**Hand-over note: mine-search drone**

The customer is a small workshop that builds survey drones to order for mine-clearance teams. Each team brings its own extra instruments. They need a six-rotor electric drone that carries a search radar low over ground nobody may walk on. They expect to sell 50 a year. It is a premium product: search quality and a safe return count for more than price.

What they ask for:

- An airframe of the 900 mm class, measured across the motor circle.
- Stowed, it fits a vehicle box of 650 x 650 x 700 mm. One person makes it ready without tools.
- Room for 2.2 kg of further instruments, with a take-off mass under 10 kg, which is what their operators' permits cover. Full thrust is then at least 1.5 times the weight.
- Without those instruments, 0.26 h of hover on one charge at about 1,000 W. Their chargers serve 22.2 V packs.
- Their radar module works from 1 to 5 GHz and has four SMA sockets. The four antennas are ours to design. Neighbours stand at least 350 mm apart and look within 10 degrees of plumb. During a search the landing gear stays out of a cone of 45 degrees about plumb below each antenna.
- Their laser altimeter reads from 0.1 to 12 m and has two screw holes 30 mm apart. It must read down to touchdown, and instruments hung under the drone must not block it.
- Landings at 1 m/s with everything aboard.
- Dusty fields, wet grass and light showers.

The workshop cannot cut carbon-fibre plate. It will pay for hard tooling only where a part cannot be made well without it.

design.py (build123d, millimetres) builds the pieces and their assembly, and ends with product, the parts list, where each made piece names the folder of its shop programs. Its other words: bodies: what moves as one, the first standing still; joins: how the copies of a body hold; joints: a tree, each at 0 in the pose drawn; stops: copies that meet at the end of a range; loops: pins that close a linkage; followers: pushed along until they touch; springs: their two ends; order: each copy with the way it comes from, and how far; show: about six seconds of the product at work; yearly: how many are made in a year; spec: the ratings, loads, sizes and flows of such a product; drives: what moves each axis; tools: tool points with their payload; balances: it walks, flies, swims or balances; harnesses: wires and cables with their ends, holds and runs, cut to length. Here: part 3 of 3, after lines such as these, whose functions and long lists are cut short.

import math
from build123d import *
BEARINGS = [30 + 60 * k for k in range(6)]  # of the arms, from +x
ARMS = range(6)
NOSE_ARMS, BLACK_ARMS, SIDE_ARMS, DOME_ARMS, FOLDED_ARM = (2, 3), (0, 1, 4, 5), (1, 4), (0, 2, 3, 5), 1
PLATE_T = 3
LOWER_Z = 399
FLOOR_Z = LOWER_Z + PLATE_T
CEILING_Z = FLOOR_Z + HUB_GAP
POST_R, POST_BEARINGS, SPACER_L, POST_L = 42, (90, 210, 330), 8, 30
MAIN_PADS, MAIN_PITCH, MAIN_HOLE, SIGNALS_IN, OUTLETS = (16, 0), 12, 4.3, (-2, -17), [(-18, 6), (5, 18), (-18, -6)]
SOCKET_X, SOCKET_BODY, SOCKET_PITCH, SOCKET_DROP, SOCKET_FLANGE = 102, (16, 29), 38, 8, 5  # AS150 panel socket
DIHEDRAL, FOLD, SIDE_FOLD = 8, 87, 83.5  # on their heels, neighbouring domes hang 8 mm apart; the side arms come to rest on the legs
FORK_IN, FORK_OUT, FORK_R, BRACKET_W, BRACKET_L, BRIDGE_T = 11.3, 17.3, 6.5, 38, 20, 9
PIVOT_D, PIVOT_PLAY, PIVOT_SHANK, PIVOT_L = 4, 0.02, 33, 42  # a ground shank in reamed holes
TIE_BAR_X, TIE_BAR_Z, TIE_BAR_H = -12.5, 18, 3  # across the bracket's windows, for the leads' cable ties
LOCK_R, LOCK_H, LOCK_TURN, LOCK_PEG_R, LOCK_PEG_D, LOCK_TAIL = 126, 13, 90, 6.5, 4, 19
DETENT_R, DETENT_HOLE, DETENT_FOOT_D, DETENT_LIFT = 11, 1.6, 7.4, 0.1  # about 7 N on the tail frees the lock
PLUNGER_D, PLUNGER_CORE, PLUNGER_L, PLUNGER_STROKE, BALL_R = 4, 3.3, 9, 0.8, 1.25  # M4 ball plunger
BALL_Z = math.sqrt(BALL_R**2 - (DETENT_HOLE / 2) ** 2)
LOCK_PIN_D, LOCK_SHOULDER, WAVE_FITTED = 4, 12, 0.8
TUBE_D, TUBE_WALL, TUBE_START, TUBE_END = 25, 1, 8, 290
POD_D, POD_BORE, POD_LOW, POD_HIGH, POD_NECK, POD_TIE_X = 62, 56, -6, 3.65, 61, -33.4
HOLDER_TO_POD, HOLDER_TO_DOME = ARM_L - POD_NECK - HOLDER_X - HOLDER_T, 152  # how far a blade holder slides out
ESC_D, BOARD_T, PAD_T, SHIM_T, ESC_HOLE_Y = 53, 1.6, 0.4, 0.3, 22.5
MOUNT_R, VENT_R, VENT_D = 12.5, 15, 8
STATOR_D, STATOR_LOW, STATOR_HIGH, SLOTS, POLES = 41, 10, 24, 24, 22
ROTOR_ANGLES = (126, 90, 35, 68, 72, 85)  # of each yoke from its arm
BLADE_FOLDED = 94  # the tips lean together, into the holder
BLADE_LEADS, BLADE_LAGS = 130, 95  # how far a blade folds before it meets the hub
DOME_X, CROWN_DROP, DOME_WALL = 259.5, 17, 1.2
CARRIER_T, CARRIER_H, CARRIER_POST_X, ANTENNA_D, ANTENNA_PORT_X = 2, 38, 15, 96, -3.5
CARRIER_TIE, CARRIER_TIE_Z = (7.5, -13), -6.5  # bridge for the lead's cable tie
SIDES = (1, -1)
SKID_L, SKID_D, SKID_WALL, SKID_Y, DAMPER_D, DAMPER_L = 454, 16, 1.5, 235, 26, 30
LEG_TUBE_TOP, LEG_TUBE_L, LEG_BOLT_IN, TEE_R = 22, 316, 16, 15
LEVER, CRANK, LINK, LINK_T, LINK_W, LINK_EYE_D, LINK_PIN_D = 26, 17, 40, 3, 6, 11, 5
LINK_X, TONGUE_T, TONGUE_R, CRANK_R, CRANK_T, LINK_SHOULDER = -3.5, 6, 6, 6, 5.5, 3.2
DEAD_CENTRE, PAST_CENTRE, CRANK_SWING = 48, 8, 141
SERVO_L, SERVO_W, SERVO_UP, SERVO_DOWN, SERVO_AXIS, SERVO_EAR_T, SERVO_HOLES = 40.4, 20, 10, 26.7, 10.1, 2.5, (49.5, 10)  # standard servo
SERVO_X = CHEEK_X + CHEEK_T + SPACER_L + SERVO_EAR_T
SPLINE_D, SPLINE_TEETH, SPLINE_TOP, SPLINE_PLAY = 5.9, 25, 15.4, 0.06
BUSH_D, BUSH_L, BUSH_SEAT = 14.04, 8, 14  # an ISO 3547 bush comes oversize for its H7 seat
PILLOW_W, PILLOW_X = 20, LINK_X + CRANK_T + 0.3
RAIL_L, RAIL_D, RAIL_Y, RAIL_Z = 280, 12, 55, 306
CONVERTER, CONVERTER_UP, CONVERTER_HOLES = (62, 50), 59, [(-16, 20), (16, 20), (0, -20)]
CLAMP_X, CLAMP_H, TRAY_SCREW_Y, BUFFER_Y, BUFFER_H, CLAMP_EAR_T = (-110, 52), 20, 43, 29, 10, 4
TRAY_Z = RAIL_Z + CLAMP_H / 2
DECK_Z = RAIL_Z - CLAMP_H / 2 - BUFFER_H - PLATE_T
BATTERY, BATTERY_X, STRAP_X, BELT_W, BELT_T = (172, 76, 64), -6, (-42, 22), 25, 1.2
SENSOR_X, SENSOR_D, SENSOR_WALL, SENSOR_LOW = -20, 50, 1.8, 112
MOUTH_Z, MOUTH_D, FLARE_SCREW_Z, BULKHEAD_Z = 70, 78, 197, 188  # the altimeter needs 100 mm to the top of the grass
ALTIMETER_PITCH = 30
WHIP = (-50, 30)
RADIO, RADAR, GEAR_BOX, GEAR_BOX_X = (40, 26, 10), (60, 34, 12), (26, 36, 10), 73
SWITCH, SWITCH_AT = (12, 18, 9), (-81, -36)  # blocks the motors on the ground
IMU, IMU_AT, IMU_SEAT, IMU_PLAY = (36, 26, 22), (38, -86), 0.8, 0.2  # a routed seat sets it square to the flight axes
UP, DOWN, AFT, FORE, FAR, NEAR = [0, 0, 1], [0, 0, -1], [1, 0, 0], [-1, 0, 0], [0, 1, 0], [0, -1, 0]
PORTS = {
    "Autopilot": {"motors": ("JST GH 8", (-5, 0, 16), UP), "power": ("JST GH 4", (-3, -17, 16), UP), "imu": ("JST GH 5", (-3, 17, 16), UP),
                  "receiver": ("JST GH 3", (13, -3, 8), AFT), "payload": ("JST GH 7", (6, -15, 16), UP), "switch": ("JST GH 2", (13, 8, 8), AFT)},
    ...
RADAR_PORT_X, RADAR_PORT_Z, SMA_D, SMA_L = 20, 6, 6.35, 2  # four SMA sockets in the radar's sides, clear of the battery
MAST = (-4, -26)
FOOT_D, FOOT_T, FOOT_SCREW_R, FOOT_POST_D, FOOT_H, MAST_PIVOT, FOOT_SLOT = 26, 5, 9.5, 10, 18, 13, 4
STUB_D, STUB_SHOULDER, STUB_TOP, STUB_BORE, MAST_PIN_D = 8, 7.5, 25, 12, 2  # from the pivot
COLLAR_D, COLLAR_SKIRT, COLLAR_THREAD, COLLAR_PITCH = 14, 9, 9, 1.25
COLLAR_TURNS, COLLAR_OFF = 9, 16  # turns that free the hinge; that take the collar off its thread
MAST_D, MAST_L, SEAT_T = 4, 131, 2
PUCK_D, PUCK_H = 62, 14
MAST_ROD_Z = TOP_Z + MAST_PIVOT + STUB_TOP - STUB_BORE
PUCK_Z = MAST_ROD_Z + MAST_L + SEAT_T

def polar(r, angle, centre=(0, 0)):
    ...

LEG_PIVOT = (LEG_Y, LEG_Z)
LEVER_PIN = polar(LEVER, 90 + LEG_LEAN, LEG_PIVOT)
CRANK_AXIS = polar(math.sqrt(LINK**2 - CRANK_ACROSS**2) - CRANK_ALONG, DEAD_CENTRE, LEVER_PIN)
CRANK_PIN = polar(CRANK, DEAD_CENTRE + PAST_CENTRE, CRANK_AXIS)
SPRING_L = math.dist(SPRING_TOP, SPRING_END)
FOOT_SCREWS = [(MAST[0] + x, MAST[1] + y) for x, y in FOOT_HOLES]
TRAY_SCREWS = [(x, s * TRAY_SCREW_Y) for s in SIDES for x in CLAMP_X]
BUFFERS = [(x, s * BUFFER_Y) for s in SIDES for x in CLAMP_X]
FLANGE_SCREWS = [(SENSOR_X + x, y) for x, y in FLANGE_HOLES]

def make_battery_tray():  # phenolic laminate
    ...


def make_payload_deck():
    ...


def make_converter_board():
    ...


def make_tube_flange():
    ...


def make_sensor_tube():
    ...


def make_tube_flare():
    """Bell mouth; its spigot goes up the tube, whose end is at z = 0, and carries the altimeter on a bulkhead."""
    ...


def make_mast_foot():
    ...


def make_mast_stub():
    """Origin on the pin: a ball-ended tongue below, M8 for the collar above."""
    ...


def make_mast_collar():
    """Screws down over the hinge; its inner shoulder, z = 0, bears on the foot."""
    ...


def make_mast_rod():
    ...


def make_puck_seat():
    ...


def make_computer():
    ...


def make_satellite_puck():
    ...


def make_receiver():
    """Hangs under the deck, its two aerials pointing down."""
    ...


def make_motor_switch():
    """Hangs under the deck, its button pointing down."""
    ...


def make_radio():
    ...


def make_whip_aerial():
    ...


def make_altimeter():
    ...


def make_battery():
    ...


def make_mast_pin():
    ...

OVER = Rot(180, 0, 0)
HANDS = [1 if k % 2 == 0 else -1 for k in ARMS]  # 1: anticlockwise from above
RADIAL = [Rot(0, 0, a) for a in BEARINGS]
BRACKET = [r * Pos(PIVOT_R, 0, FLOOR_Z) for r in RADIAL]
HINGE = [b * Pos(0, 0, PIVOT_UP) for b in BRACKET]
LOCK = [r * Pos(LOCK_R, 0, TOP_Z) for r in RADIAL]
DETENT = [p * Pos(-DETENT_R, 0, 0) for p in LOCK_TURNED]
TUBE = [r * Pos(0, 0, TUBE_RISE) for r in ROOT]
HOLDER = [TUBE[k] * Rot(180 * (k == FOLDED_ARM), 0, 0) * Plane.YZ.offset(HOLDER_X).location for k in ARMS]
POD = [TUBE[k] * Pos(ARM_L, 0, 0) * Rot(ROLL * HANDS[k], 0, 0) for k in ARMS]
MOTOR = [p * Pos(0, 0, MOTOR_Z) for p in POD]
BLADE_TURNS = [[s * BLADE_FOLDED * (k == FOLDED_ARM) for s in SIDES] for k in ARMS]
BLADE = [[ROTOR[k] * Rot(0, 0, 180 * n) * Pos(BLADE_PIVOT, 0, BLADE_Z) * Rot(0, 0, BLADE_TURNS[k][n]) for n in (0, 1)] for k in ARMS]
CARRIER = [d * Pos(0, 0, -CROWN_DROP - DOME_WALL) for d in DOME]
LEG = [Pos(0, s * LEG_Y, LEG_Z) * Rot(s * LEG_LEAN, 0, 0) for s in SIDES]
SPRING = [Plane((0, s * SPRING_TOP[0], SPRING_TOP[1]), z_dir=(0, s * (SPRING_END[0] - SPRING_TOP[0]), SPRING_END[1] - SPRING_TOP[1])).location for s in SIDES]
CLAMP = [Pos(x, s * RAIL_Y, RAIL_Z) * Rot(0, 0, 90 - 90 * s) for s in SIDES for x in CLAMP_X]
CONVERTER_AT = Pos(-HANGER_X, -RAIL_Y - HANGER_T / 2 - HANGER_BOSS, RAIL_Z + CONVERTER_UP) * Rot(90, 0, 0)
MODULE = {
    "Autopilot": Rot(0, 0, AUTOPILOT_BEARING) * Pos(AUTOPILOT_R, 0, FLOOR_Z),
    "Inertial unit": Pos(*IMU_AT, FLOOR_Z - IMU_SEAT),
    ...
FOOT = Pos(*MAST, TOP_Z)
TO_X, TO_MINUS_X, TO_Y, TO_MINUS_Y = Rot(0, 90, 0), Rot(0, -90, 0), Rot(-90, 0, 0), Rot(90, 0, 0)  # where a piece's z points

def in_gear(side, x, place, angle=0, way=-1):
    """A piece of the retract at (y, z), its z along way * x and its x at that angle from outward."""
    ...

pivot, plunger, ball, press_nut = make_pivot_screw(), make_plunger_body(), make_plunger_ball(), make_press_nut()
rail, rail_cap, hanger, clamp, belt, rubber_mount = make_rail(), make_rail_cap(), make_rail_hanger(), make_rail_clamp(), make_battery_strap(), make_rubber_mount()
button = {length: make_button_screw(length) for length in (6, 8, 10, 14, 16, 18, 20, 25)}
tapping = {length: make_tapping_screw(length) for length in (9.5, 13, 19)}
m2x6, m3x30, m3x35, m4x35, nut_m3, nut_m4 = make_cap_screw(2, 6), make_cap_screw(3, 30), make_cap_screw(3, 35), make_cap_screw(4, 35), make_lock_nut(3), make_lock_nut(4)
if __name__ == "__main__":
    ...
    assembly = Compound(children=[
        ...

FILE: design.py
        *[Pos(u * RAIL_L / 2, s * RAIL_Y, RAIL_Z) * Rot(0, 90 * u, 0) * rail_cap for u in SIDES for s in SIDES],  # Rail cap
        *[c * clamp for c in CLAMP],  # Rail clamp
        Pos(0, 0, TRAY_Z) * make_battery_tray(),  # Battery tray-1
        *[Pos(*p, TRAY_Z + PLATE_T) * press_nut for p in TRAY_SCREWS],  # Tray nut
        *[Pos(*p, TRAY_Z - CLAMP_H) * OVER * button[25] for p in TRAY_SCREWS],  # Tray screw
        Pos(BATTERY_X, 0, TRAY_Z + PLATE_T) * make_battery(),  # Battery-1
        *[Pos(x, 0, TRAY_Z) * belt for x in STRAP_X],  # Battery strap
        MODULE["Payload computer"] * make_computer(),  # Payload computer-1
        CONVERTER_AT * make_converter_board(),  # Converter board-1
        *[CONVERTER_AT * Pos(*h, BOARD_T) * tapping[9.5] for h in CONVERTER_HOLES],  # Converter screw
        *[Pos(*p, DECK_Z + PLATE_T) * rubber_mount for p in BUFFERS],  # Rubber mount
        *[Pos(*p, RAIL_Z - CLAMP_H / 2 + CLAMP_EAR_T) * nut_m4 for p in BUFFERS],  # Clamp nut
        *[Pos(*p, DECK_Z) * OVER * nut_m4 for p in BUFFERS],  # Deck nut
        Pos(0, 0, DECK_Z) * make_payload_deck(),  # Payload deck-1
        MODULE["Receiver"] * make_receiver(),  # Receiver-1
        MODULE["Motor switch"] * make_motor_switch(),  # Motor switch-1
        MODULE["Telemetry radio"] * make_radio(),  # Telemetry radio-1
        Pos(*WHIP, DECK_Z) * make_whip_aerial(),  # Whip aerial-1
        Pos(SENSOR_X, 0, DECK_Z) * make_tube_flange(),  # Tube flange-1
        *[Pos(*p, DECK_Z + PLATE_T) * tapping[13] for p in FLANGE_SCREWS],  # Flange screw
        Pos(SENSOR_X, 0, SENSOR_LOW) * make_sensor_tube(),  # Sensor tube-1
        Pos(SENSOR_X, 0, SENSOR_LOW) * make_tube_flare(),  # Tube flare-1
        *[Pos(SENSOR_X, s * SENSOR_D / 2, FLARE_SCREW_Z) * Rot(-90 * s, 0, 0) * tapping[9.5] for s in SIDES],  # Flare screw
        MODULE["Altimeter"] * make_altimeter(),  # Altimeter-1
        *[Pos(SENSOR_X + s * ALTIMETER_PITCH / 2, 0, BULKHEAD_Z - 2) * OVER * tapping[9.5] for s in SIDES],  # Altimeter screw

        FOOT * make_mast_foot(),  # Mast foot-1
        *[Pos(*p, CEILING_Z) * OVER * button[8] for p in FOOT_SCREWS],  # Foot screw
        FOOT * Pos(0, -4, MAST_PIVOT) * TO_Y * make_mast_pin(),  # Mast pin-1
        FOOT * Pos(0, 0, MAST_PIVOT) * make_mast_stub(),  # Mast stub-1
        FOOT * Pos(0, 0, FOOT_H) * make_mast_collar(),  # Mast collar-1
        Pos(*MAST, MAST_ROD_Z) * make_mast_rod(),  # Mast rod-1
        Pos(*MAST, MAST_ROD_Z + MAST_L) * make_puck_seat(),  # Puck seat-1
        Pos(*MAST, PUCK_Z) * make_satellite_puck(),  # Satellite puck-1
    ])


# ---------------------------------------------------------------- pieces
def made(folder, material, finish, threads=None):
    return {"folder": folder, "material": material, "finish": finish, **({"threads": threads} if threads else {})}


def unit(name, material, finish, grams, threads=None):
    return {"bought": name, "material": material, "finish": finish, "grams": grams, **({"threads": threads} if threads else {})}


def carbon_tube(d, wall, length, work="cut"):
    """Stock tube of 1.55 g/cm3 and 70 GPa or more, from a supplier who can cut carbon."""
    grams = round(0.00155 * math.pi * (d - wall) * wall * length)
    return unit(f"roll-wrapped carbon fibre tube {d} x {wall}, {length} long, {work}", "carbon fibre", CARBON, grams)


def thread(d, start, end, male=False):
    return {"male": male, "d": d, "pitch": {2: 0.4, 3: 0.5, 4: 0.7, SMA_D: 0.706, 8: COLLAR_PITCH}[d], "from": list(start), "to": list(end)}


def tapped(d, places, low, high, male=False):
    return [thread(d, (x, y, low), (x, y, high), male) for x, y in places]


CENTRE = [(0, 0)]
LAMINATE, NYLON, ALLOY, HARD_ALLOY = "phenolic laminate", "PA12", "aluminium 6061-T6", "aluminium 7075-T6"
GLASS_LAMINATE = "G10 laminate"  # for the plate that carries the legs
CARBON, BLACK, RED, GREY, PALE, ANODISED = "#262524 plastic", "#1d1d1f plastic", "#e22b45 plastic", "#696b6c plastic", "#8a8f9c plastic", "#232325 anodised"
STATOR = "wound stator 4114, 24 slots, of a brushless motor 400 rpm/V, 22.2 V 500 W"
SERVO = "retract servo 40 x 20, metal gears, 6 V 2.3 A, 1.8 N m, 180 deg"
PLUNGER = "ball plunger M4 x 9, slot, steel, 4 to 9 N"
# All hexagon nuts have a nylon ring. Screws into metal go in with thread locker, which is not listed as a join
STANDARD = {
    "TAPPING 2.9x9.5": ["Antenna screw", "Converter screw", "Flare screw", "Altimeter screw"],
    "TAPPING 2.9x13": ["Lower screw", "Top screw", "Hanger screw", "Pinch screw", "Flange screw"], "TAPPING 2.9x19": ["Dome screw"],
    "ISO7380 M3x6": ["Crank screw"], "ISO7380 M3x8": ["Post screw", "Motor screw", "Mount screw", "Socket screw", "Foot screw"], "ISO7380 M3x14": ["Servo screw"],
    "ISO7380 M3x16": ["Yoke screw"], "ISO7380 M3x18": ["Board screw"], "ISO7380 M3x20": ["Pod screw"], "ISO7380 M3x25": ["Tray screw"], "CLINCH M3": ["Tray nut"],
    "ISO4762 M2x6": ["Controller screw"], "ISO4762 M3x30": ["Leg bolt"], "ISO4762 M3x35": ["Cheek bolt", "Tee bolt"], "ISO4762 M4x35": ["Leg pivot"],
    "ISO10511 M3": ["Cheek nut", "Leg nut", "Tee nut"], "ISO10511 M4": ["Arm pivot nut", "Leg pivot nut", "Clamp nut", "Deck nut"],
    "ISO7089 M3": ["Crank washer"], "NYLON M2": ["Controller washer"], "NYLON M3": ["Blade washer"], "NYLON M4": ["Friction washer"],
    "INSERT M3x4": ["Lock insert"], "DIN6799 3.2": ["Shaft clip", "Bell clip"], "ISO2338 2x8": ["Mast pin"], "BEARING 684": ["Bearing outer ring", "Bearing inner ring"],
}
PIECES = {
    "Lower plate": made("lower_plate", GLASS_LAMINATE, CARBON),
    "Top plate": made("top_plate", LAMINATE, CARBON),
    "Arm bracket": made("arm_bracket", NYLON, BLACK),
    "Arm lock": made("arm_lock", NYLON, RED, tapped(PLUNGER_D, [(-DETENT_R, 0)], 0, DETENT_LIFT + PLUNGER_L)),
    "Power board": made("power_board", "FR4", "black plastic"),
    "Red root": made("arm_root", NYLON, RED),
    "Black root": made("arm_root", NYLON, BLACK),
    "Blade holder": made("blade_holder", "foam", "#4c4a47 plastic"),
    "Red anticlockwise pod": made("anticlockwise_pod", NYLON, RED),
    "Red clockwise pod": made("clockwise_pod", NYLON, RED),
    "Black anticlockwise pod": made("anticlockwise_pod", NYLON, BLACK),
    "Black clockwise pod": made("clockwise_pod", NYLON, BLACK),
    "Heat sink": made("heat_sink", ALLOY, ANODISED),
    "Thermal pad": made("thermal_pad", "silicone", "#8fa6c0 plastic"),
    "Speed controller": made("speed_controller", "FR4", "green plastic"),
    "Motor gasket": made("motor_gasket", "foam", "black rubber"),
    "Motor plate": made("motor_plate", ALLOY, ANODISED),
    "Motor base": made("motor_base", ALLOY, ANODISED),
    "Motor shaft": made("motor_shaft", "stainless steel 420", "stainless steel"),
    "Bell cap": made("bell_cap", ALLOY, ANODISED),
    "Rotor ring": made("rotor_ring", "mild steel S235", "#2e2b29 paint"),
    "Fan": made("fan", NYLON, BLACK),
    "Blade yoke": made("blade_yoke", ALLOY, ANODISED),
    "Red blade cover": made("blade_cover", ALLOY, "#e22b45 anodised"),
    "Black blade cover": made("blade_cover", ALLOY, ANODISED),
    "Anticlockwise blade": made("anticlockwise_blade", "PA6-GF30", "#46433f plastic"),
    "Clockwise blade": made("clockwise_blade", "PA6-GF30", "#46433f plastic"),
    "Dome strap": made("dome_strap", NYLON, BLACK),
    "Dome saddle": made("dome_saddle", NYLON, "white plastic"),
    "Dome": {**made("dome", "ASA", GREY), "inside": "copper"},
    "Antenna absorber": made("antenna_absorber", "foam", "black rubber"),  # a carbon-loaded grade
    "Antenna carrier": made("antenna_carrier", NYLON, "white plastic"),
    "Radar antenna": made("radar_antenna", "FR4", "green plastic"),
    "Right gear mount": made("right_gear_mount", ALLOY, ANODISED),
    "Left gear mount": made("left_gear_mount", ALLOY, ANODISED),
    "Servo cheek": made("servo_cheek", ALLOY, ANODISED),
    "Plain cheek": made("plain_cheek", LAMINATE, CARBON),
    "Spring post": made("spring_post", "stainless steel 303", "stainless steel"),
    "Pivot sleeve": made("pivot_sleeve", "stainless steel 303", "stainless steel"),
    "Gear crank": made("gear_crank", HARD_ALLOY, ANODISED),
    "Gear link": made("gear_link", ALLOY, ANODISED),
    "Leg knuckle": made("leg_knuckle", ALLOY, ANODISED),
    "Spring ring": made("spring_ring", NYLON, BLACK),
    "Leg sleeve": made("leg_sleeve", NYLON, BLACK),
    "Skid tee": made("skid_tee", NYLON, BLACK),
    "Leg spring": made("leg_spring", "stainless steel 304", "stainless steel"),
    "Rail hanger": made("rail_hanger", NYLON, BLACK),
    "Rail clamp": made("rail_clamp", NYLON, BLACK),
    "Battery tray": made("battery_tray", LAMINATE, CARBON),
    "Converter board": made("converter_board", "FR4", "black plastic"),
    "Payload deck": made("payload_deck", LAMINATE, "#75664a plastic"),
    "Tube flange": made("tube_flange", NYLON, PALE),
    "Sensor tube": made("sensor_tube", "PVC", PALE),
    "Tube flare": made("tube_flare", NYLON, PALE),
    "Mast foot": made("mast_foot", ALLOY, ANODISED),
    "Mast stub": made("mast_stub", ALLOY, ANODISED, tapped(STUB_D, CENTRE, STUB_SHOULDER, STUB_TOP, male=True)),
    "Mast collar": made("mast_collar", ALLOY, ANODISED, tapped(STUB_D, CENTRE, 0, COLLAR_THREAD)),
    "Mast rod": made("mast_rod", HARD_ALLOY, ANODISED),
    "Puck seat": made("puck_seat", NYLON, BLACK),

    "Arm tube": carbon_tube(TUBE_D, TUBE_WALL, TUBE_END - TUBE_START, "cut and drilled"),
    "Leg tube": carbon_tube(TUBE_D, TUBE_WALL, LEG_TUBE_L, "cut and drilled"),
    "Skid": carbon_tube(SKID_D, SKID_WALL, SKID_L),
    "Rail": carbon_tube(RAIL_D, TUBE_WALL, RAIL_L),
    "Stator core": unit(STATOR, "electrical steel", "steel", 55),
    "Stator winding": unit(STATOR, "copper", "copper", 26),
    "Magnet ring": unit("NdFeB rotor magnet ring 45 x 41.6 x 14, 22 poles", "NdFeB", "nickel", 20),
    "Servo": unit(SERVO, "pa6, glass-filled", "black plastic", 58.8),
    "Servo output": unit(SERVO, "brass", "brass", 1.2, tapped(3, CENTRE, SPLINE_TOP - 6, SPLINE_TOP)),
    "Battery": unit("lithium polymer battery 6S 22.2 V 15 Ah 15C, with protection board, thermistor and leads", "lithium polymer", "#2a2c33 plastic", 2000),
    "Battery strap": {**unit("hook-and-loop battery strap 25 mm", "fabric", "black fabric", 8), "flexible": True},
    "Battery socket": unit("AS150 two-pole anti-spark panel socket, 150 A peak", "PA6", "#c8261e plastic", 22, tapped(3, [(0, s * SOCKET_PITCH / 2) for s in SIDES], 0, SOCKET_FLANGE)),
    "Autopilot": unit("flight controller module 5 V 2 W, with safety switch input", "aluminium", "#2b2b2d paint", 60),
    "Inertial unit": unit("inertial measuring unit 5 V 1 W", "aluminium", "#d9d2c3 paint", 55),
    "Power unit": unit("autopilot power unit, 22.2 V in, 5 V 3 A out, with CAN hub", "ABS", "#e4e1da plastic", 25),
    "Satellite puck": unit("GNSS receiver and compass puck 62 mm, 5 V 0.5 W, with lead", "ASA", "#f4e6d2 plastic", 45),
    "Receiver": unit("2.4 GHz radio control receiver with two aerials, 5 V 0.3 W", "ABS", "#4a4a48 plastic", 12),
    "Motor switch": unit("sealed latching push switch, with lead", "ABS", RED, 8),
    "Gear controller": unit("landing gear controller, 22.2 V in, two 6 V servo outputs", "ABS", BLACK, 20),
    "Radar module": unit("four-port ultra-wideband radar module 1 to 5 GHz, SMA, 5 V 3 W", "aluminium", ANODISED, 55),
    "Payload computer": unit("fanless embedded computer 12 V 10 W", "aluminium", ANODISED, 130),
    "Telemetry radio": unit("telemetry radio 868 MHz, 5 V 1 W, SMA", "aluminium", ANODISED, 20, tapped(SMA_D, CENTRE, -9, -2, male=True)),
    "Whip aerial": unit("whip aerial 868 MHz, SMA", "ABS", BLACK, 22, tapped(SMA_D, CENTRE, -8, 0)),
    "Altimeter": unit("laser altimeter 0.1 to 12 m, 5 V 0.6 W", "ABS", BLACK, 12),
    "Black damper": unit("ribbed rubber skid cap for 16 mm tube", "rubber", "black rubber", 9),
    "Red damper": unit("ribbed rubber skid cap for 16 mm tube, red", "rubber", "#d81f26 plastic", 9),
    "Rail cap": unit("rubber end cap for 12 mm tube", "rubber", "black rubber", 1),
    "Rubber mount": unit("rubber buffer mount 10 x 10 M4, two studs 10 mm", "rubber", "black rubber", 3.7,
                         tapped(4, CENTRE, -10, 0, male=True) + tapped(4, CENTRE, BUFFER_H, BUFFER_H + 10, male=True)),
    "Lamp lens": unit("headed light pipe for a 2.8 mm hole, 4.8 long, polycarbonate", "PC", "clear", 0.05),
    "Lock washer": unit("wave spring washer 4.3 x 9 x 0.2, free height 1.5, 25 N/mm", "stainless spring steel", "stainless steel", 0.1),
    "Detent plunger": unit(PLUNGER, "mild steel", "blackened steel", 0.67, tapped(PLUNGER_D, CENTRE, -PLUNGER_L, 0, male=True)),
    "Detent ball": unit(PLUNGER, "hardened steel", "steel", 0.064),
    "Arm pivot": unit("close-tolerance socket screw M4 x 42, 12.9, ground shank 33", "alloy steel 12.9", "blackened steel", 5, tapped(PIVOT_D, CENTRE, -PIVOT_L, -PIVOT_SHANK, male=True)),
    "Lock screw": unit("shoulder screw 4 x 12, M3, 12.9", "alloy steel 12.9", "blackened steel", 2.2, tapped(3, CENTRE, -LOCK_PIN_D, 0, male=True)),
    "Link screw": unit("shoulder screw 5 x 3.2, M4, 12.9", "alloy steel 12.9", "blackened steel", 2.8, tapped(4, CENTRE, -LINK_PIN_D, 0, male=True)),
    "Blade screw": unit("propeller screw M3 x 10, 12.9, button head, plain shank 6.5, locking patch", "alloy steel 12.9", "blackened steel", 0.7, tapped(3, CENTRE, -10, -6.5, male=True)),
    "Crank bush": unit("steel-backed PTFE plain bush 12 x 14 x 8", "steel", "steel", 2.4),
    **{name: {**unit("multigrip blind rivet, 3 mm, dome head, stainless", "stainless steel 304", "stainless steel", 0.6), "set": True} for name in ("Root rivet", "Pod rivet")},
    **{name: unit("aluminium round spacer M3 x 8, plain, outside 6", "aluminium", "aluminium", 0.4) for name in ("Board spacer", "Servo spacer")},
    "Hub post": unit("hexagon standoff M3 x 30, female-female, 5.5 across flats, aluminium", "aluminium", ANODISED, 1.8,
                     tapped(3, CENTRE, 0, 8) + tapped(3, CENTRE, POST_L - 8, POST_L)),
    **{name: {"bought": size} for size, names in STANDARD.items() for name in names},
}


# ---------------------------------------------------------------- bodies, joints and order
def at(place, x=0, y=0, z=0):
    """A point of a placed piece, in the aircraft's frame."""
    return [round(v, 3) for v in (place * Pos(x, y, z)).position]

def along(place, way):
    return [round(v, 6) for v in (place * Pos(*way)).position - place.position]


def one(piece, k):
    return f"{piece}-{k + 1}"


def share(piece, k, each):
    """The copies of a piece that belong to the k-th arm or leg."""
    return [one(piece, k * each + n) for n in range(each)]


def every(piece, count):
    return share(piece, 0, count)


def tinted(piece, k):
    return one(f"Red {piece}", NOSE_ARMS.index(k)) if k in NOSE_ARMS else one(f"Black {piece}", BLACK_ARMS.index(k))


def pod_of(k):
    colour, arms = ("Red", NOSE_ARMS) if k in NOSE_ARMS else ("Black", BLACK_ARMS)
    return one(f"{colour} {'anticlockwise' if HANDS[k] > 0 else 'clockwise'} pod", arms.index(k) // 2)


def blades(k):
    return share("Anticlockwise blade" if HANDS[k] > 0 else "Clockwise blade", k // 2, 2)


def put(copies, way=None, travel=30, place=Location()):
    step = {"put": [copies] if isinstance(copies, str) else copies}
    return {**step, "from": along(place, way), "travel": travel} if way else step


def group(name, *steps):
    return {"group": name, "steps": list(steps)}


def hinge(name, on, place, axis, **more):
    return {"name": name, "type": "hinge", "on": on, "moves": name, "at": at(place), "axis": along(place, axis), **more}


BODIES, JOINS, JOINTS, STOPS, FOLLOWERS, LOOPS, SPRINGS, DRIVES, GROUPS = {"frame": ["Lower plate-1"]}, [], [], [], [], [], [], [], []
RAISED = {f"arm {FOLDED_ARM + 1}": -SIDE_FOLD}
SPREAD = {f"blade {FOLDED_ARM + 1}a": -BLADE_FOLDED, f"blade {FOLDED_ARM + 1}b": BLADE_FOLDED}


def unfolded(k, but=None):
    return {"after": {joint: value for joint, value in {**RAISED, **SPREAD}.items() if joint != but}} if k == FOLDED_ARM else {}


for k in ARMS:
    n, folded, m, t = k + 1, k == FOLDED_ARM, MOTOR[k], TUBE[k]
    stowed = {f"rotor {n}": 90 - ROTOR_ANGLES[k], f"blade {n}a": BLADE_FOLDED, f"blade {n}b": -BLADE_FOLDED, f"holder {n}.turn": 180, f"lock {n}": LOCK_TURN}
    outers, inners, washers = share("Bearing outer ring", k, 2), share("Bearing inner ring", k, 2), share("Blade washer", k, 4)
    BODIES[f"lock {n}"] = [one("Arm lock", k), one("Detent plunger", k)]
    BODIES[f"detent {n}"] = [one("Detent ball", k)]
    BODIES[f"arm {n}"] = [tinted("root", k), pod_of(k), *outers, *share("Root rivet", k, 2), *share("Pod screw", k, 4), *share("Motor screw", k, 4),
                          *share("Pod rivet", k, 2), *share("Friction washer", k, 2), *share("Controller washer", k, 2), *share("Controller screw", k, 2),
                          *[one(p, k) for p in ("Arm tube", "Heat sink", "Lamp lens", "Thermal pad", "Speed controller", "Motor gasket", "Motor plate", "Motor base", "Stator core", "Stator winding")]]
    BODIES[f"holder {n}"] = [one("Blade holder", k)]
    BODIES[f"rotor {n}"] = [*[one(p, k) for p in ("Bell cap", "Motor shaft", "Shaft clip", "Bell clip", "Rotor ring", "Magnet ring", "Fan", "Blade yoke")], tinted("blade cover", k),
                            *inners, *washers, *share("Yoke screw", k, 2), *share("Blade screw", k, 2)]
    JOINS += [[tinted("root", k), one("Arm tube", k), "glue"], [pod_of(k), one("Arm tube", k), "glue"], [one("Stator core", k), one("Motor base", k), "glue"],
              [one("Magnet ring", k), one("Rotor ring", k), "glue"], [one("Rotor ring", k), one("Bell cap", k), "glue"], [one("Motor shaft", k), one("Bell cap", k), "press"],
              [one("Lock insert", k), one("Arm bracket", k), "press"],  # knurled, and melted in
              [one("Fan", k), one("Bell cap", k), "glue"], [one("Lamp lens", k), one("Heat sink", k), "glue"], *[[ring, one("Motor base", k), "glue"] for ring in outers]]
    JOINTS += [
        hinge(f"lock {n}", "frame", LOCK[k], UP, range=[-LOCK_TURN, 0] if folded else [0, LOCK_TURN], holds_by=[one("Detent ball", k), "Top plate-1"],
              **({"after": RAISED} if folded else {})),
        hinge(f"detent {n}", f"lock {n}", DETENT[k] * Pos(0, 0, BALL_Z), UP, type="slide", range=[0, 0.35]),
        hinge(f"arm {n}", "frame", HINGE[k], FAR, range=[-SIDE_FOLD, 0], holds_by="hand") if folded else
        hinge(f"arm {n}", "frame", HINGE[k], FAR, range=[0, SIDE_FOLD if k in SIDE_ARMS else FOLD], after=stowed,
              holds_by=[one("Arm lock", k), tinted("root", k)]),
        hinge(f"holder {n}", f"arm {n}", HOLDER[k], UP, type="turn-slide", range=[0, HOLDER_TO_DOME if k in DOME_ARMS else HOLDER_TO_POD],
              holds_by=[one("Blade holder", k), one("Arm tube", k)], **unfolded(k)),
        hinge(f"rotor {n}", f"arm {n}", m, UP, **unfolded(k))]
    FOLLOWERS.append({"joint": f"detent {n}", "between": [one("Detent ball", k), "Top plate-1"], "toward": -1})
    STOPS.append({"joint": f"lock {n}", "at": 0 if folded else LOCK_TURN, "between": [one("Arm lock", k), "Top plate-1"]})
    if not folded:
        STOPS.append({"joint": f"lock {n}", "at": 0, "between": [one("Arm lock", k), tinted("root", k)]})
    if k not in SIDE_ARMS:
        STOPS.append({"joint": f"arm {n}", "at": FOLD, "between": [tinted("root", k), "Lower plate-1"]})
    DRIVES.append({"joint": f"rotor {n}", "by": [one("Stator core", k), one("Magnet ring", k)], "rated": 0.35, "peak": 0.53, "speed": 53280, "brake": False})
    swing = sorted((HANDS[k] * BLADE_LEADS, -HANDS[k] * BLADE_LAGS))
    for letter, copy, place, turn, washer in zip("ab", blades(k), BLADE[k], BLADE_TURNS[k], washers[2:]):
        BODIES[f"blade {n}{letter}"] = [copy]
        JOINTS.append(hinge(f"blade {n}{letter}", f"rotor {n}", place, UP, range=[a - turn for a in swing], holds_by=[washer, copy], **unfolded(k, f"blade {n}{letter}")))

    strap_steps, dome_steps = [], []
    if k in DOME_ARMS:
        d = DOME_ARMS.index(k)
        BODIES[f"arm {n}"] += [*[one(p, d) for p in ("Dome strap", "Dome saddle", "Dome", "Antenna carrier", "Antenna absorber", "Radar antenna")],
                               *share("Dome screw", d, 2), *share("Antenna screw", d, 2)]
        JOINS += [[one("Dome strap", d), one("Arm tube", k), "clamp"], [one("Antenna absorber", d), one("Antenna carrier", d), "press"]]
        strap_steps = [put(one("Dome strap", d), AFT, 50, t)]
        dome_steps = [put(one("Dome saddle", d), DOWN, 20, t), put(one("Dome", d), DOWN, 20, t), put(one("Antenna carrier", d), DOWN, 80, t),
                      put(share("Dome screw", d, 2), DOWN, 90, t), put(one("Antenna absorber", d), DOWN, 60, t), put(one("Radar antenna", d), DOWN, 50, t),
                      put(share("Antenna screw", d, 2), DOWN, 50, t)]
    GROUPS += [
        group(f"lock {n}", put(one("Arm lock", k)), put([one("Detent plunger", k), one("Detent ball", k)], UP, 15)),
        group(f"bell {n}", put(one("Bell cap", k)), put(one("Motor shaft", k), DOWN, 20, m), put(one("Bell clip", k), FORE, 30, m),
              put(one("Rotor ring", k), DOWN, 40, m), put(one("Magnet ring", k), DOWN, 40, m)),
        group(f"motor {n}", put(one("Motor base", k)), put([outers[0], inners[0]], DOWN, 15, m), put([outers[1], inners[1]], UP, 15, m),
              put([one("Stator core", k), one("Stator winding", k)], UP, 30, m), put(f"@bell {n}", UP, 40, m), put(one("Shaft clip", k), FORE, 30, m),
              put(one("Motor plate", k), DOWN, 15, m), put(share("Motor screw", k, 4), DOWN, 15, m)),
        group(f"controller {n}", put(one("Heat sink", k)), put(one("Lamp lens", k), DOWN, 15, m), put(one("Thermal pad", k), UP, 15, m),
              put(share("Controller washer", k, 2), UP, 15, m), put(one("Speed controller", k), UP, 15, m), put(share("Controller screw", k, 2), UP, 15, m)),
        group(f"arm {n}", put(one("Arm tube", k)), put(tinted("root", k), FORE, 40, t), put(one("Root rivet", 2 * k), FAR, 15, t), put(one("Root rivet", 2 * k + 1), NEAR, 15, t),
              *strap_steps, put(pod_of(k), AFT, 40, t), put(one("Pod rivet", 2 * k), UP, 15, t), put(one("Pod rivet", 2 * k + 1), DOWN, 15, t),
              put(f"@controller {n}", DOWN, 30, m), put(one("Motor gasket", k), UP, 20, m), put(f"@motor {n}", UP, 30, m),
              put(share("Pod screw", k, 4), UP, 60, m), put(one("Blade holder", k), FORE, 50, HOLDER[k]), *dome_steps,
              put(one("Friction washer", 2 * k), FAR, 10, t), put(one("Friction washer", 2 * k + 1), NEAR, 10, t)),
        group(f"propeller {n}", put(one("Blade yoke", k)), put(washers[:2], UP, 15, m), put(blades(k), UP, 20, m), put(washers[2:], UP, 15, m), put(tinted("blade cover", k), UP, 15, m),
              put(share("Blade screw", k, 2), UP, 20, m))]

for k, s in enumerate(SIDES):
    n, leg = k + 1, LEG[k]
    first = {"after": RAISED} if s > 0 else {}
    dampers = [one("Black damper", k), ("Black damper-3", "Red damper-1")[k]]
    gear_mount, pins = ("Right gear mount-1", "Left gear mount-1")[k], share("Link screw", k, 2)
    BODIES[f"crank {n}"] = [one("Servo output", k), one("Gear crank", k), one("Crank washer", k), one("Crank screw", k), pins[0]]
    BODIES[f"link {n}"] = [one("Gear link", k)]
    BODIES[f"leg {n}"] = [*[one(p, k) for p in ("Leg knuckle", "Leg tube", "Spring ring", "Leg sleeve", "Skid tee", "Skid", "Leg bolt", "Leg nut", "Tee bolt", "Tee nut")], pins[1], *dampers]
    JOINS += [[one("Spring ring", k), one("Leg tube", k), "glue"], [one("Leg sleeve", k), one("Leg tube", k), "glue"], [one("Skid", k), one("Skid tee", k), "glue"],
              [one("Crank bush", k), gear_mount, "press"], *[[damper_copy, one("Skid", k), "press"] for damper_copy in dampers]]
    JOINTS += [hinge(f"crank {n}", "frame", in_gear(s, PILLOW_X + BUSH_L / 2, CRANK_AXIS, way=-s), UP, range=[0, CRANK_SWING], **first),
               hinge(f"link {n}", f"crank {n}", in_gear(s, LINK_X - LINK_T / 2, CRANK_PIN), UP),
               hinge(f"leg {n}", "frame", in_gear(s, 0, LEG_PIVOT, way=s), UP)]
    LOOPS.append({"between": [f"link {n}", f"leg {n}"], "at": at(in_gear(s, LINK_X - LINK_T / 2, LEVER_PIN)), "axis": AFT})
    STOPS.append({"joint": f"crank {n}", "at": 0, "between": [one("Gear crank", k), gear_mount]})
    SPRINGS.append({"copy": one("Leg spring", k), "from": ["frame", at(SPRING[k])], "to": [f"leg {n}", at(SPRING[k], z=SPRING_L)]})
    DRIVES.append({"joint": f"crank {n}", "by": [one("Servo", k), one("Servo output", k)], "rated": 0.65, "peak": 1.8, "speed": 330, "brake": False})
    GROUPS += [
        group(f"mount {n}", put(gear_mount), put(one("Crank bush", k), AFT)),
        group(f"retract {n}", put(one("Servo cheek", k)), put([*share("Cheek bolt", k, 3), one("Leg pivot", k)], AFT, 50), put(f"@mount {n}", FORE, 40),
              put([one("Spring post", k), one("Pivot sleeve", k)], FORE, 40), put(one("Gear crank", k), FORE), put(share("Servo spacer", k, 4), AFT),
              put([one("Servo", k), one("Servo output", k)], AFT), put(share("Servo screw", k, 4), AFT, 45), put(one("Crank washer", k), FORE), put(one("Crank screw", k), FORE),
              put(one("Leg knuckle", k), FORE, 40), put(one("Gear link", k), FORE), put(pins, FORE),
              put(one("Plain cheek", k), FORE), put([*share("Cheek nut", k, 3), one("Leg pivot nut", k)], FORE)),
        group(f"leg {n}", put(one("Leg tube", k)), put(one("Spring ring", k), DOWN, 200, leg), put(one("Leg sleeve", k), DOWN, 180, leg), put(one("Skid tee", k), DOWN, 40, leg),
              put(one("Tee bolt", k), FORE, 45), put(one("Tee nut", k), AFT), put(one("Skid", k), AFT, 250), put(dampers[0], FORE, 40), put(dampers[1], AFT, 40))]

BODIES["mast"] = ["Mast stub-1", "Mast rod-1", "Puck seat-1", "Satellite puck-1"]
BODIES["collar"] = ["Mast collar-1"]
JOINTS += [hinge("mast", "frame", FOOT * Pos(0, 0, MAST_PIVOT), FAR, range=[-90, 90], after={"collar": 360 * COLLAR_TURNS}, holds_by=["Mast collar-1", "Mast foot-1"]),
           hinge("collar", "mast", FOOT * Pos(0, 0, FOOT_H), UP, type="screw", range=[0, 360 * COLLAR_OFF], pitch=COLLAR_PITCH, comes_out=True)]
STOPS.append({"joint": "collar", "at": 0, "between": ["Mast collar-1", "Mast foot-1"]})
# The modules and the puck are stuck down with double-sided foam tape, and the straps close by hook and loop
JOINS += [*[[module, "Lower plate-1", "glue"] for module in ("Autopilot-1", "Inertial unit-1", "Radar module-1", "Gear controller-1")], ["Power unit-1", "Top plate-1", "glue"],
          ["Payload computer-1", "Battery tray-1", "glue"], ["Receiver-1", "Payload deck-1", "glue"], ["Motor switch-1", "Payload deck-1", "glue"], ["Telemetry radio-1", "Payload deck-1", "glue"],
          ["Satellite puck-1", "Puck seat-1", "glue"], ["Puck seat-1", "Mast rod-1", "glue"], ["Mast rod-1", "Mast stub-1", "glue"], ["Mast pin-1", "Mast foot-1", "press"],
          ["Sensor tube-1", "Tube flange-1", "glue"], *[[belt_copy, held, "tie"] for belt_copy in every("Battery strap", 2) for held in ("Battery-1", "Battery tray-1")],
          *[[one("Rail cap", n), one("Rail", n % 2), "press"] for n in range(4)],
          *[[one(piece, n), one("Rail", n // 2), "clamp"] for piece in ("Rail hanger", "Rail clamp") for n in range(4)]]

ORDER = [
    *GROUPS,
    group("lid", put("Top plate-1"), put("Mast foot-1", UP), put(every("Foot screw", 4), DOWN), put("Mast stub-1", UP), put("Mast pin-1", NEAR), put("Mast collar-1", UP, 40),
          put("Mast rod-1", UP), put("Puck seat-1", UP), put("Satellite puck-1", UP), put("Power unit-1", UP)),
    group("tray", put("Battery tray-1"), put(every("Tray nut", 4), UP, 10)),
    group("flare", put("Tube flare-1"), put("Altimeter-1", DOWN, 130), put(every("Altimeter screw", 2), DOWN, 140)),
    group("deck", put("Payload deck-1"), put("Tube flange-1", DOWN), put(every("Flange screw", 3), UP), put("Sensor tube-1", DOWN), put("@flare", DOWN, 100),
          put("Flare screw-1", FAR), put("Flare screw-2", NEAR), put("Telemetry radio-1", UP), put("Whip aerial-1", DOWN, 12), put("Receiver-1", DOWN), put("Motor switch-1", DOWN)),
    put("Lower plate-1"), put(every("Arm bracket", 6), UP), put(every("Lower screw", 12), DOWN), put(every("Lock insert", 6), UP),
    put(every("Board spacer", 3), UP), put("Power board-1", UP, 50), put(every("Board screw", 3), DOWN), put(every("Hub post", 3), UP, 40),
    put("Battery socket-1", UP, 50), put(every("Socket screw", 2), DOWN), put(["Radar module-1", "Gear controller-1"], DOWN),
    put("@retract 1", DOWN), put("@retract 2", DOWN), put(every("Mount screw", 8), UP, 50), put(every("Rail hanger", 4), DOWN), put(every("Hanger screw", 12), UP, 50),
    put("Converter board-1", NEAR, 12), put(every("Converter screw", 3), NEAR),
    put(every("Rail clamp", 4), DOWN), put(every("Rail", 2), AFT, 300), put(every("Pinch screw", 4), DOWN), put(share("Rail cap", 0, 2), AFT), put(share("Rail cap", 1, 2), FORE),
    put(every("Rubber mount", 4), DOWN), put(every("Clamp nut", 4), UP, 15), put("@tray", UP, 3), put(every("Tray screw", 4), DOWN),
    put("Payload computer-1", FORE, 50), put("@deck", DOWN), put(every("Deck nut", 4), DOWN, 15),
    put("@leg 1", DOWN, 40, LEG[0]), put("@leg 2", DOWN, 40, LEG[1]), put(every("Leg bolt", 2), FORE, 40), put(every("Leg nut", 2), AFT, 15),
    put(every("Leg spring", 2), FORE),
    put(["Autopilot-1", "Inertial unit-1"], UP, 50),
    *[step for k in ARMS for step in (put(f"@arm {k + 1}", AFT, 40, HINGE[k]), put(one("Arm pivot", k), NEAR, 40, HINGE[k]), put(one("Arm pivot nut", k), FAR, 15, HINGE[k]))],
    put("@lid", UP), put(every("Top screw", 12) + every("Post screw", 3), UP), *[put(f"@lock {k + 1}", UP) for k in ARMS],
    put(every("Lock washer", 6), UP), put(every("Lock screw", 6), UP),
    *[step for k in ARMS for step in (put(one("Fan", k), UP, 15, MOTOR[k]), put(f"@propeller {k + 1}", UP, 20, MOTOR[k]), put(share("Yoke screw", k, 2), UP, 25, MOTOR[k]))],
    put("Battery-1", AFT, 250), {"put": every("Battery strap", 2), "in_place": "threaded"},
]

# ---------------------------------------------------------------- wiring
# Rails: VBAT, 22.2 V from the battery through the AS150 socket to the power board, 45 A in hover, 66 A with the full payload and 135 A at the peak; pulling that plug cuts every drive.
#   AUX1, fused 3 A: power unit, which gives 5 V 1 A to autopilot, inertial unit, puck and receiver.
#   AUX2, fused 3 A: gear controller, which gives 6 V and up to 2.3 A to each servo.
#   AUX3, fused 3 A: converter board, 12 V 1.2 A to the payload computer, which gives 5 V to radar, radio and altimeter.
# Each motor: three phase leads from the speed controller under it, fed by the arm harness (XT60, 11 A with the full payload, 22.5 A peak) and commanded by the autopilot (M1 to M6).
# Two phase leads are crossed on the clockwise motors. Their feed has no fuse, whose blowing would drop the aircraft: each controller limits its own current by a shunt,
#   and the battery's board guards the rest.
# The motors have no brake or encoder. They are disarmed by radio, and on the ground the motor switch blocks them too, when it is off or its lead is broken.
#   In flight the autopilot ignores that switch.
def port(module, name):
    plug, mouth, out = PORTS[module][name]
    place = MODULE[module]
    return {"on": f"{module}-1", "by": plug, "at": at(place, *mouth), "out": along(place, out), "row": along(place, AFT if out[1] else FAR), "keyed": "label"}


def on_board(board, ref, **more):
    return {"board": board, "ref": ref, **more}


def wires(*cores):
    """Each core: net, pin at end a, pin at end b, wire, amps."""
    return [[net, f"a.{a}", f"b.{b}", wire, amps] for net, a, b, wire, amps in cores]


def signals(nets, amps=0.3):
    """Fine wires, pin to like pin."""
    colours = iter(("orange", "white", "yellow", "green", "blue", "brown", "violet"))
    return wires(*[(net, n, n, "AWG28 silicone " + ({"+5V": "red", "GND": "black"}.get(net) or next(colours)), amps if net in ("+5V", "GND") else 0.02)
                   for n, net in enumerate(nets.split(), 1)])


def tie(copy, place, way):
    return {"tie": copy, "at": place, "along": way}


def tape(copy, place, way):
    return {"by": "tape", "on": copy, "at": place, "along": way}


def lead(name, after, a, b, way, cores, cover="twisted", **holds):
    """A harness without branches; its way is free lengths, points and holds in turn."""
    return {"name": name, "after": after, "ends": {"a": a, "b": b}, "holds": holds, "runs": [{"via": ["a", *way, "b"], **({"cover": cover} if cover else {})}], "wires": cores}


CAN, SERIAL = "+5V CANH CANL GND", "+5V TX>RX RX>TX GND"
HARNESSES = []
for k in ARMS:
    n, r, t, p = k + 1, RADIAL[k], TUBE[k], POD[k]
    plugged = {"after": one("Arm pivot nut", k), "keyed": "each lead reaches only its own socket"}
    hinged = {**tie(one("Arm bracket", k), at(BRACKET[k], TIE_BAR_X, FORK_IN - 3.4, TIE_BAR_Z), along(r, AFT)), "after": one("Arm pivot nut", k)}
    slack = [at(BRACKET[k], 5, 6, 17)] * (k == FOLDED_ARM) + [at(t, 30, 4, -5), at(t, 90, -5, -3), at(t, 150, 5, -3), at(t, 200, -4, -4)]
    in_tube = [277, *slack, "branch", 61] if k in DOME_ARMS else [338, *slack]  # the slack that the fold takes lies in the tube
    HARNESSES += [
        {"name": f"Arm {n}", "after": f"@controller {n}",
         "ends": {"a": on_board("Power board-1", f"J{k + 2}", **plugged), "signal": on_board("Power board-1", f"J{k + 8}", **plugged),
                  "b": on_board(one("Speed controller", k), "J1", out=along(p, (-0.8, 0, 0.6)))},
         "holds": {"fork": {"at": at(r, 70, 24, 430), "along": along(r, NEAR)}, "hinge": hinged,
                   "neck": tie(pod_of(k), at(p, POD_TIE_X, 0, POD_LOW + 3.3), along(p, AFT))},
         "runs": [["a", 36, at(r, 70, 40, 420), "fork"], {"via": ["signal", 75, at(r, 36, 8, 430), at(r, 56, 36, 432), "fork"], "cover": "twisted"},
                  {"via": ["fork", 62, at(r, 82, 8, 426), "hinge", *in_tube, at(t, DOME_X, 6), "neck", 18, "b"], "cover": "braid"}],
         "wires": [*wires(("VBAT", 2, 1, "AWG16 silicone red", 11), ("GND>RETURN", 1, 2, "AWG16 silicone black", 11)),
                   [f"M{n}>PWM", "signal.1", "b.3", "AWG28 silicone orange", 0.02], ["GND>RETURN", "signal.2", "b.4", "AWG28 silicone brown", 0.02]]},
        lead(f"Motor {n}", one("Motor gasket", k), {"on": one("Stator winding", k), "by": "lead", "at": at(MOTOR[k], 0, -VENT_R, STATOR_LOW - 2.5), "out": along(p, DOWN), "row": along(p, AFT), "pitch": 2.3},
             on_board(one("Speed controller", k), "J2", out=along(p, (-0.7, 0, 0.7))), [60, at(p, -5, -14, 0), at(p, -11, -7, 1), at(p, -3, 0, 0)],
             wires(*[(phase, pin if HANDS[k] > 0 else 4 - pin, pin, "AWG18 silicone black", 12.5) for pin, phase in enumerate("ABC", 1)]), "sleeve")]

for d, k in enumerate(DOME_ARMS):  # the antenna's coax crosses the hinge inside the arm's braid, and leaves it over the dome
    r, t, c, arm = RADIAL[k], TUBE[k], CARRIER[d], HARNESSES[2 * k]
    u, s = (math.copysign(1, v) for v in polar(1, BEARINGS[k]))
    in_hub, carrier_copy = {"after": one("Arm pivot nut", k)}, one("Antenna carrier", d)
    arm["ends"] |= {
        "radar": {"on": "Radar module-1", "by": "SMA", "at": [u * RADAR_PORT_X, s * (RADAR[1] / 2 + SMA_L), LOWER_Z - RADAR_PORT_Z], "out": [0, s, 0], "keyed": "nearest corner", **in_hub},
        "antenna": on_board(one("Radar antenna", d), "J1", at=at(c, ANTENNA_PORT_X, 0, 1.3 - CARRIER_H), exit=along(t, FAR))}
    arm["holds"] |= {"plate": {**tape("Lower plate-1", [u * 38, s * 42, LOWER_Z - 0.7], [u, 0, 0]), **in_hub},
                     "branch": {"at": at(t, DOME_X - 24, 2, 0), "along": along(t, AFT)},
                     "crown": {**tie(carrier_copy, at(c, *CARRIER_TIE, CARRIER_TIE_Z - 0.7), along(t, NEAR)), "after": carrier_copy}}
    arm["runs"] += [["radar", 25, "plate", 92, at(r, 68, 0, 401), at(r, 92, 4, 414), "hinge"],
                    ["branch", 56, at(t, DOME_X - 6, -2, -3), at(t, DOME_X, 0, -14), "crown", 92, at(c, 1, -23, -11), at(c, -5, -10, -15), at(c, 0, 8, -22), at(c, -1, 21, -30), "antenna"]]
    arm["cables"] = [{"kind": "coax", "d": 1.13, "from": "radar", "to": "antenna", "amps": 0.02}]

for k, s in enumerate(SIDES):
    HARNESSES.append(lead(f"Servo {k + 1}", "Hanger screw-1", port("Gear controller", f"servo {k + 1}"),
                          {"on": one("Servo", k), "by": "lead", "at": at(in_gear(s, SERVO_X, CRANK_AXIS), SERVO_AXIS, 0, 4 - SERVO_DOWN), "out": [0, s, 0]},
                          [130, [75, s * 55, 374], [72, s * 92, 372], [54, s * 114, 373]],
                          wires(("PULSE", 1, 1, "AWG24 orange", 0.02), ("+6V", 2, 2, "AWG24 red", 1), ("GND", 3, 3, "AWG24 brown", 1)), "bonded"))

HARNESSES += [
    lead("Main feed", "Socket screw-1", {"on": "Battery socket-1", "by": "solder", "at": [SOCKET_X, 0, FLOOR_Z + SOCKET_DROP], "out": UP, "row": NEAR, "pitch": MAIN_PITCH},
         on_board("Power board-1", "J1"), [115, [84, 0, 434], [36, 0, 434]], wires(("VBAT", 1, 1, "AWG8 silicone red", 66), ("GND", 2, 2, "AWG8 silicone black", 66)), None),
    lead("Battery lead", "Battery strap-1", {"on": "Battery-1", "by": "lead", "at": [BATTERY_X + BATTERY[0] / 2, 0, TRAY_Z + 14], "out": AFT, "row": NEAR, "pitch": MAIN_PITCH},
         {"on": "Battery socket-1", "by": "AS150", "at": [SOCKET_X, 0, FLOOR_Z - SOCKET_DROP], "out": DOWN, "row": NEAR}, [48, [100, 0, 338]],
         wires(("VBAT", 1, 1, "AWG8 silicone red", 66), ("GND", 2, 2, "AWG8 silicone black", 66)), None),
    lead("Motor signals", "Autopilot-1", port("Autopilot", "motors"), on_board("Power board-1", "J14"), [100, [-40, -72, 434], [-10, -30, 433]], signals("M1 M2 M3 M4 M5 M6 GEAR GND", 0.1), "braid"),
    lead("Inertial bus", "Autopilot-1", port("Autopilot", "imu"), port("Inertial unit", "bus"), [90, [-20, -92, 436], [10, -92, 434], "lid", 60, [70, -98, 424]], signals(CAN), "grey sleeve",
         lid=tape("Inertial unit-1", at(MODULE["Inertial unit"], 0, -6, IMU[2] + 1.6), [0.95, -0.3, 0])),
    lead("Gear supply", "Gear controller-1", on_board("Power board-1", "J16"), port("Gear controller", "supply"), [125, [16, 21, 434], [44, 27, 428], [52, 29, 402], [46, 12, 391]],
         wires(("AUX2", 1, 1, "AWG24 silicone red", 0.7), ("GND", 2, 2, "AWG24 silicone black", 0.7), ("GEAR", 3, 3, "AWG24 silicone orange", 0.02))),
    lead("Autopilot supply", "Autopilot-1", on_board("Power board-1", "J15", keyed="both outlets are alike"), {**port("Power unit", "battery"), "after": "Top screw-1"},
         [105, [-28, 13, 434], [-54, 30, 438], [-64, 24, 452], [-60, 9, 451]], wires(("AUX1", 1, 1, "AWG24 silicone red", 0.3), ("GND", 2, 2, "AWG24 silicone black", 0.3))),
    lead("Autopilot bus", "Top screw-1", port("Power unit", "bus"), port("Autopilot", "power"), [95, [-42, -42, 450], [-61, -72, 448]], signals(CAN, 0.8), "sleeve"),
    lead("Puck lead", "Power unit-1", port("Power unit", "puck"), {"on": "Satellite puck-1", "by": "lead", "at": [MAST[0] - PUCK_D / 2 - 4, MAST[1], PUCK_Z + 5], "out": FORE},
         [85, [-4, 6, 454], [-5, -13, 475], "low", 61, "high", 75, [-18, -25, 593], [-46, -26, 592]], signals(CAN, 0.1), "sleeve",
         **{name: tie("Mast rod-1", [MAST[0] - 2.6, MAST[1] + 2.6, z], UP) for name, z in (("low", 510), ("high", 570))}),
    lead("Payload supply", "Converter screw-1", on_board("Power board-1", "J17", keyed="both outlets are alike"), on_board("Converter board-1", "J1"),
         [100, [-28, -13, 434], [-46, -27, 426], [-52, -30, 401], "plate", 135, [-50, -80, 368], [-60, -82, 335], [-84, -74, 322]],
         wires(("AUX3", 1, 2, "AWG22 silicone orange", 0.8), ("GND", 2, 1, "AWG22 silicone white", 0.8)), plate=tape("Lower plate-1", [-40, -58, LOWER_Z - 1.9], NEAR)),
    lead("Computer supply", "Payload computer-1", on_board("Converter board-1", "J2"), port("Payload computer", "supply"), [80, [-110, -84, 372], [-117, -66, 348]],
         wires(("+12V", 1, 1, "AWG22 silicone orange", 1.2), ("GND", 2, 2, "AWG22 silicone white", 1.2))),
    lead("Radar data", "Payload computer-1", port("Payload computer", "radar"), port("Radar module", "data"), [105, [-98, 5, 385], [-70, 2, 392]], signals("+5V SCK MOSI MISO CS GND", 0.6), "sleeve"),
    lead("Position link", "Autopilot-1", port("Autopilot", "payload"), port("Payload computer", "autopilot"),
         [115, [-66, -74, 434], [-58, -42, 418], [-62, -32, 398], "plate", 60, [-102, -9, 386]], signals("TX>RX RX>TX GND", 0.02), plate=tape("Lower plate-1", [-84, -14, LOWER_Z - 1.2], [-0.9, 0.4, 0])),
    lead("Receiver lead", "Autopilot-1", port("Autopilot", "receiver"), port("Receiver", "bus"), [135, [-66, -112, 398], [-72, -94, 350], [-74, -76, 310], "rail", 50, [-104, -78, 290]], signals("+5V SBUS GND", 0.1),
         rail=tie("Rail-2", [-92, -RAIL_Y - RAIL_D / 2 - 1.2, RAIL_Z], FORE)),
    lead("Switch lead", "Autopilot-1", port("Autopilot", "switch"),
         {"on": "Motor switch-1", "by": "lead", "at": at(MODULE["Motor switch"], 0, SWITCH[1] / 2, SWITCH[2] / 2), "out": NEAR},
         [172, [-57, -117, 398], [-54, -102, 350], [-62, -84, 310], [-80, -70, 287]], signals("SAFE GND", 0.02)),
    lead("Radio lead", "Deck nut-1", port("Payload computer", "radio"), {**port("Telemetry radio", "data"), "after": "Telemetry radio-1"}, [95, [-138, 10, 316], [-118, 10, 303], [-88, 22, 293]], signals(SERIAL)),
    lead("Altimeter lead", "Deck nut-1", port("Payload computer", "altimeter"), {**port("Altimeter", "data"), "after": "Altimeter screw-1"},
         [250, [-138, -10, 316], [-118, -10, 303], [-40, -4, 302], [-20, 0, 275]], signals(SERIAL)),
]


# ---------------------------------------------------------------- product
def spin(turns):
    return {f"rotor {k + 1}": 360 * turns * HANDS[k] for k in ARMS}


product = {
    "name": "Landmine detection hexacopter",
    "yearly": 50,
    "pieces": PIECES,
    "bodies": BODIES,
    "joins": JOINS,
    "joints": JOINTS,
    "stops": STOPS,
    "followers": FOLLOWERS,
    "loops": LOOPS,
    "springs": SPRINGS,
    "drives": DRIVES,
    "balances": True,
    "tools": [{"on": "Payload deck-1", "at": [0, 0, DECK_Z], "payload_kg": 2.2}],
    "order": ORDER,
    "harnesses": HARNESSES,
    "show": [
        {"move": RAISED, "seconds": 0.9},
        {"move": {"lock 2": -LOCK_TURN, "holder 2.turn": 180, **SPREAD}, "seconds": 0.7},
        {"move": spin(2), "seconds": 1, "steady": True},
        {"move": {**spin(6), "crank 1": CRANK_SWING, "crank 2": CRANK_SWING}, "seconds": 1.5, "steady": True},
        {"move": spin(9), "seconds": 1.1, "steady": True},
        {"move": {**spin(13), "crank 1": 0, "crank 2": 0}, "seconds": 1.5, "steady": True},
    ],
    # Mass: the item count with wires, of which the battery is 2.0 kg.
    "spec": {"grams": 7000, "volts": 22.2, "watts": 1000, "run_hours": 0.26,
             "loads": [{"on": "Motor plate-4", "newtons": 25, "way": along(MOTOR[3], UP), "at": at(MOTOR[3])},  # a rotor's peak thrust
                       {"on": "Payload deck-1", "newtons": 22, "way": DOWN, "at": [10, 0, DECK_Z]}]},
}
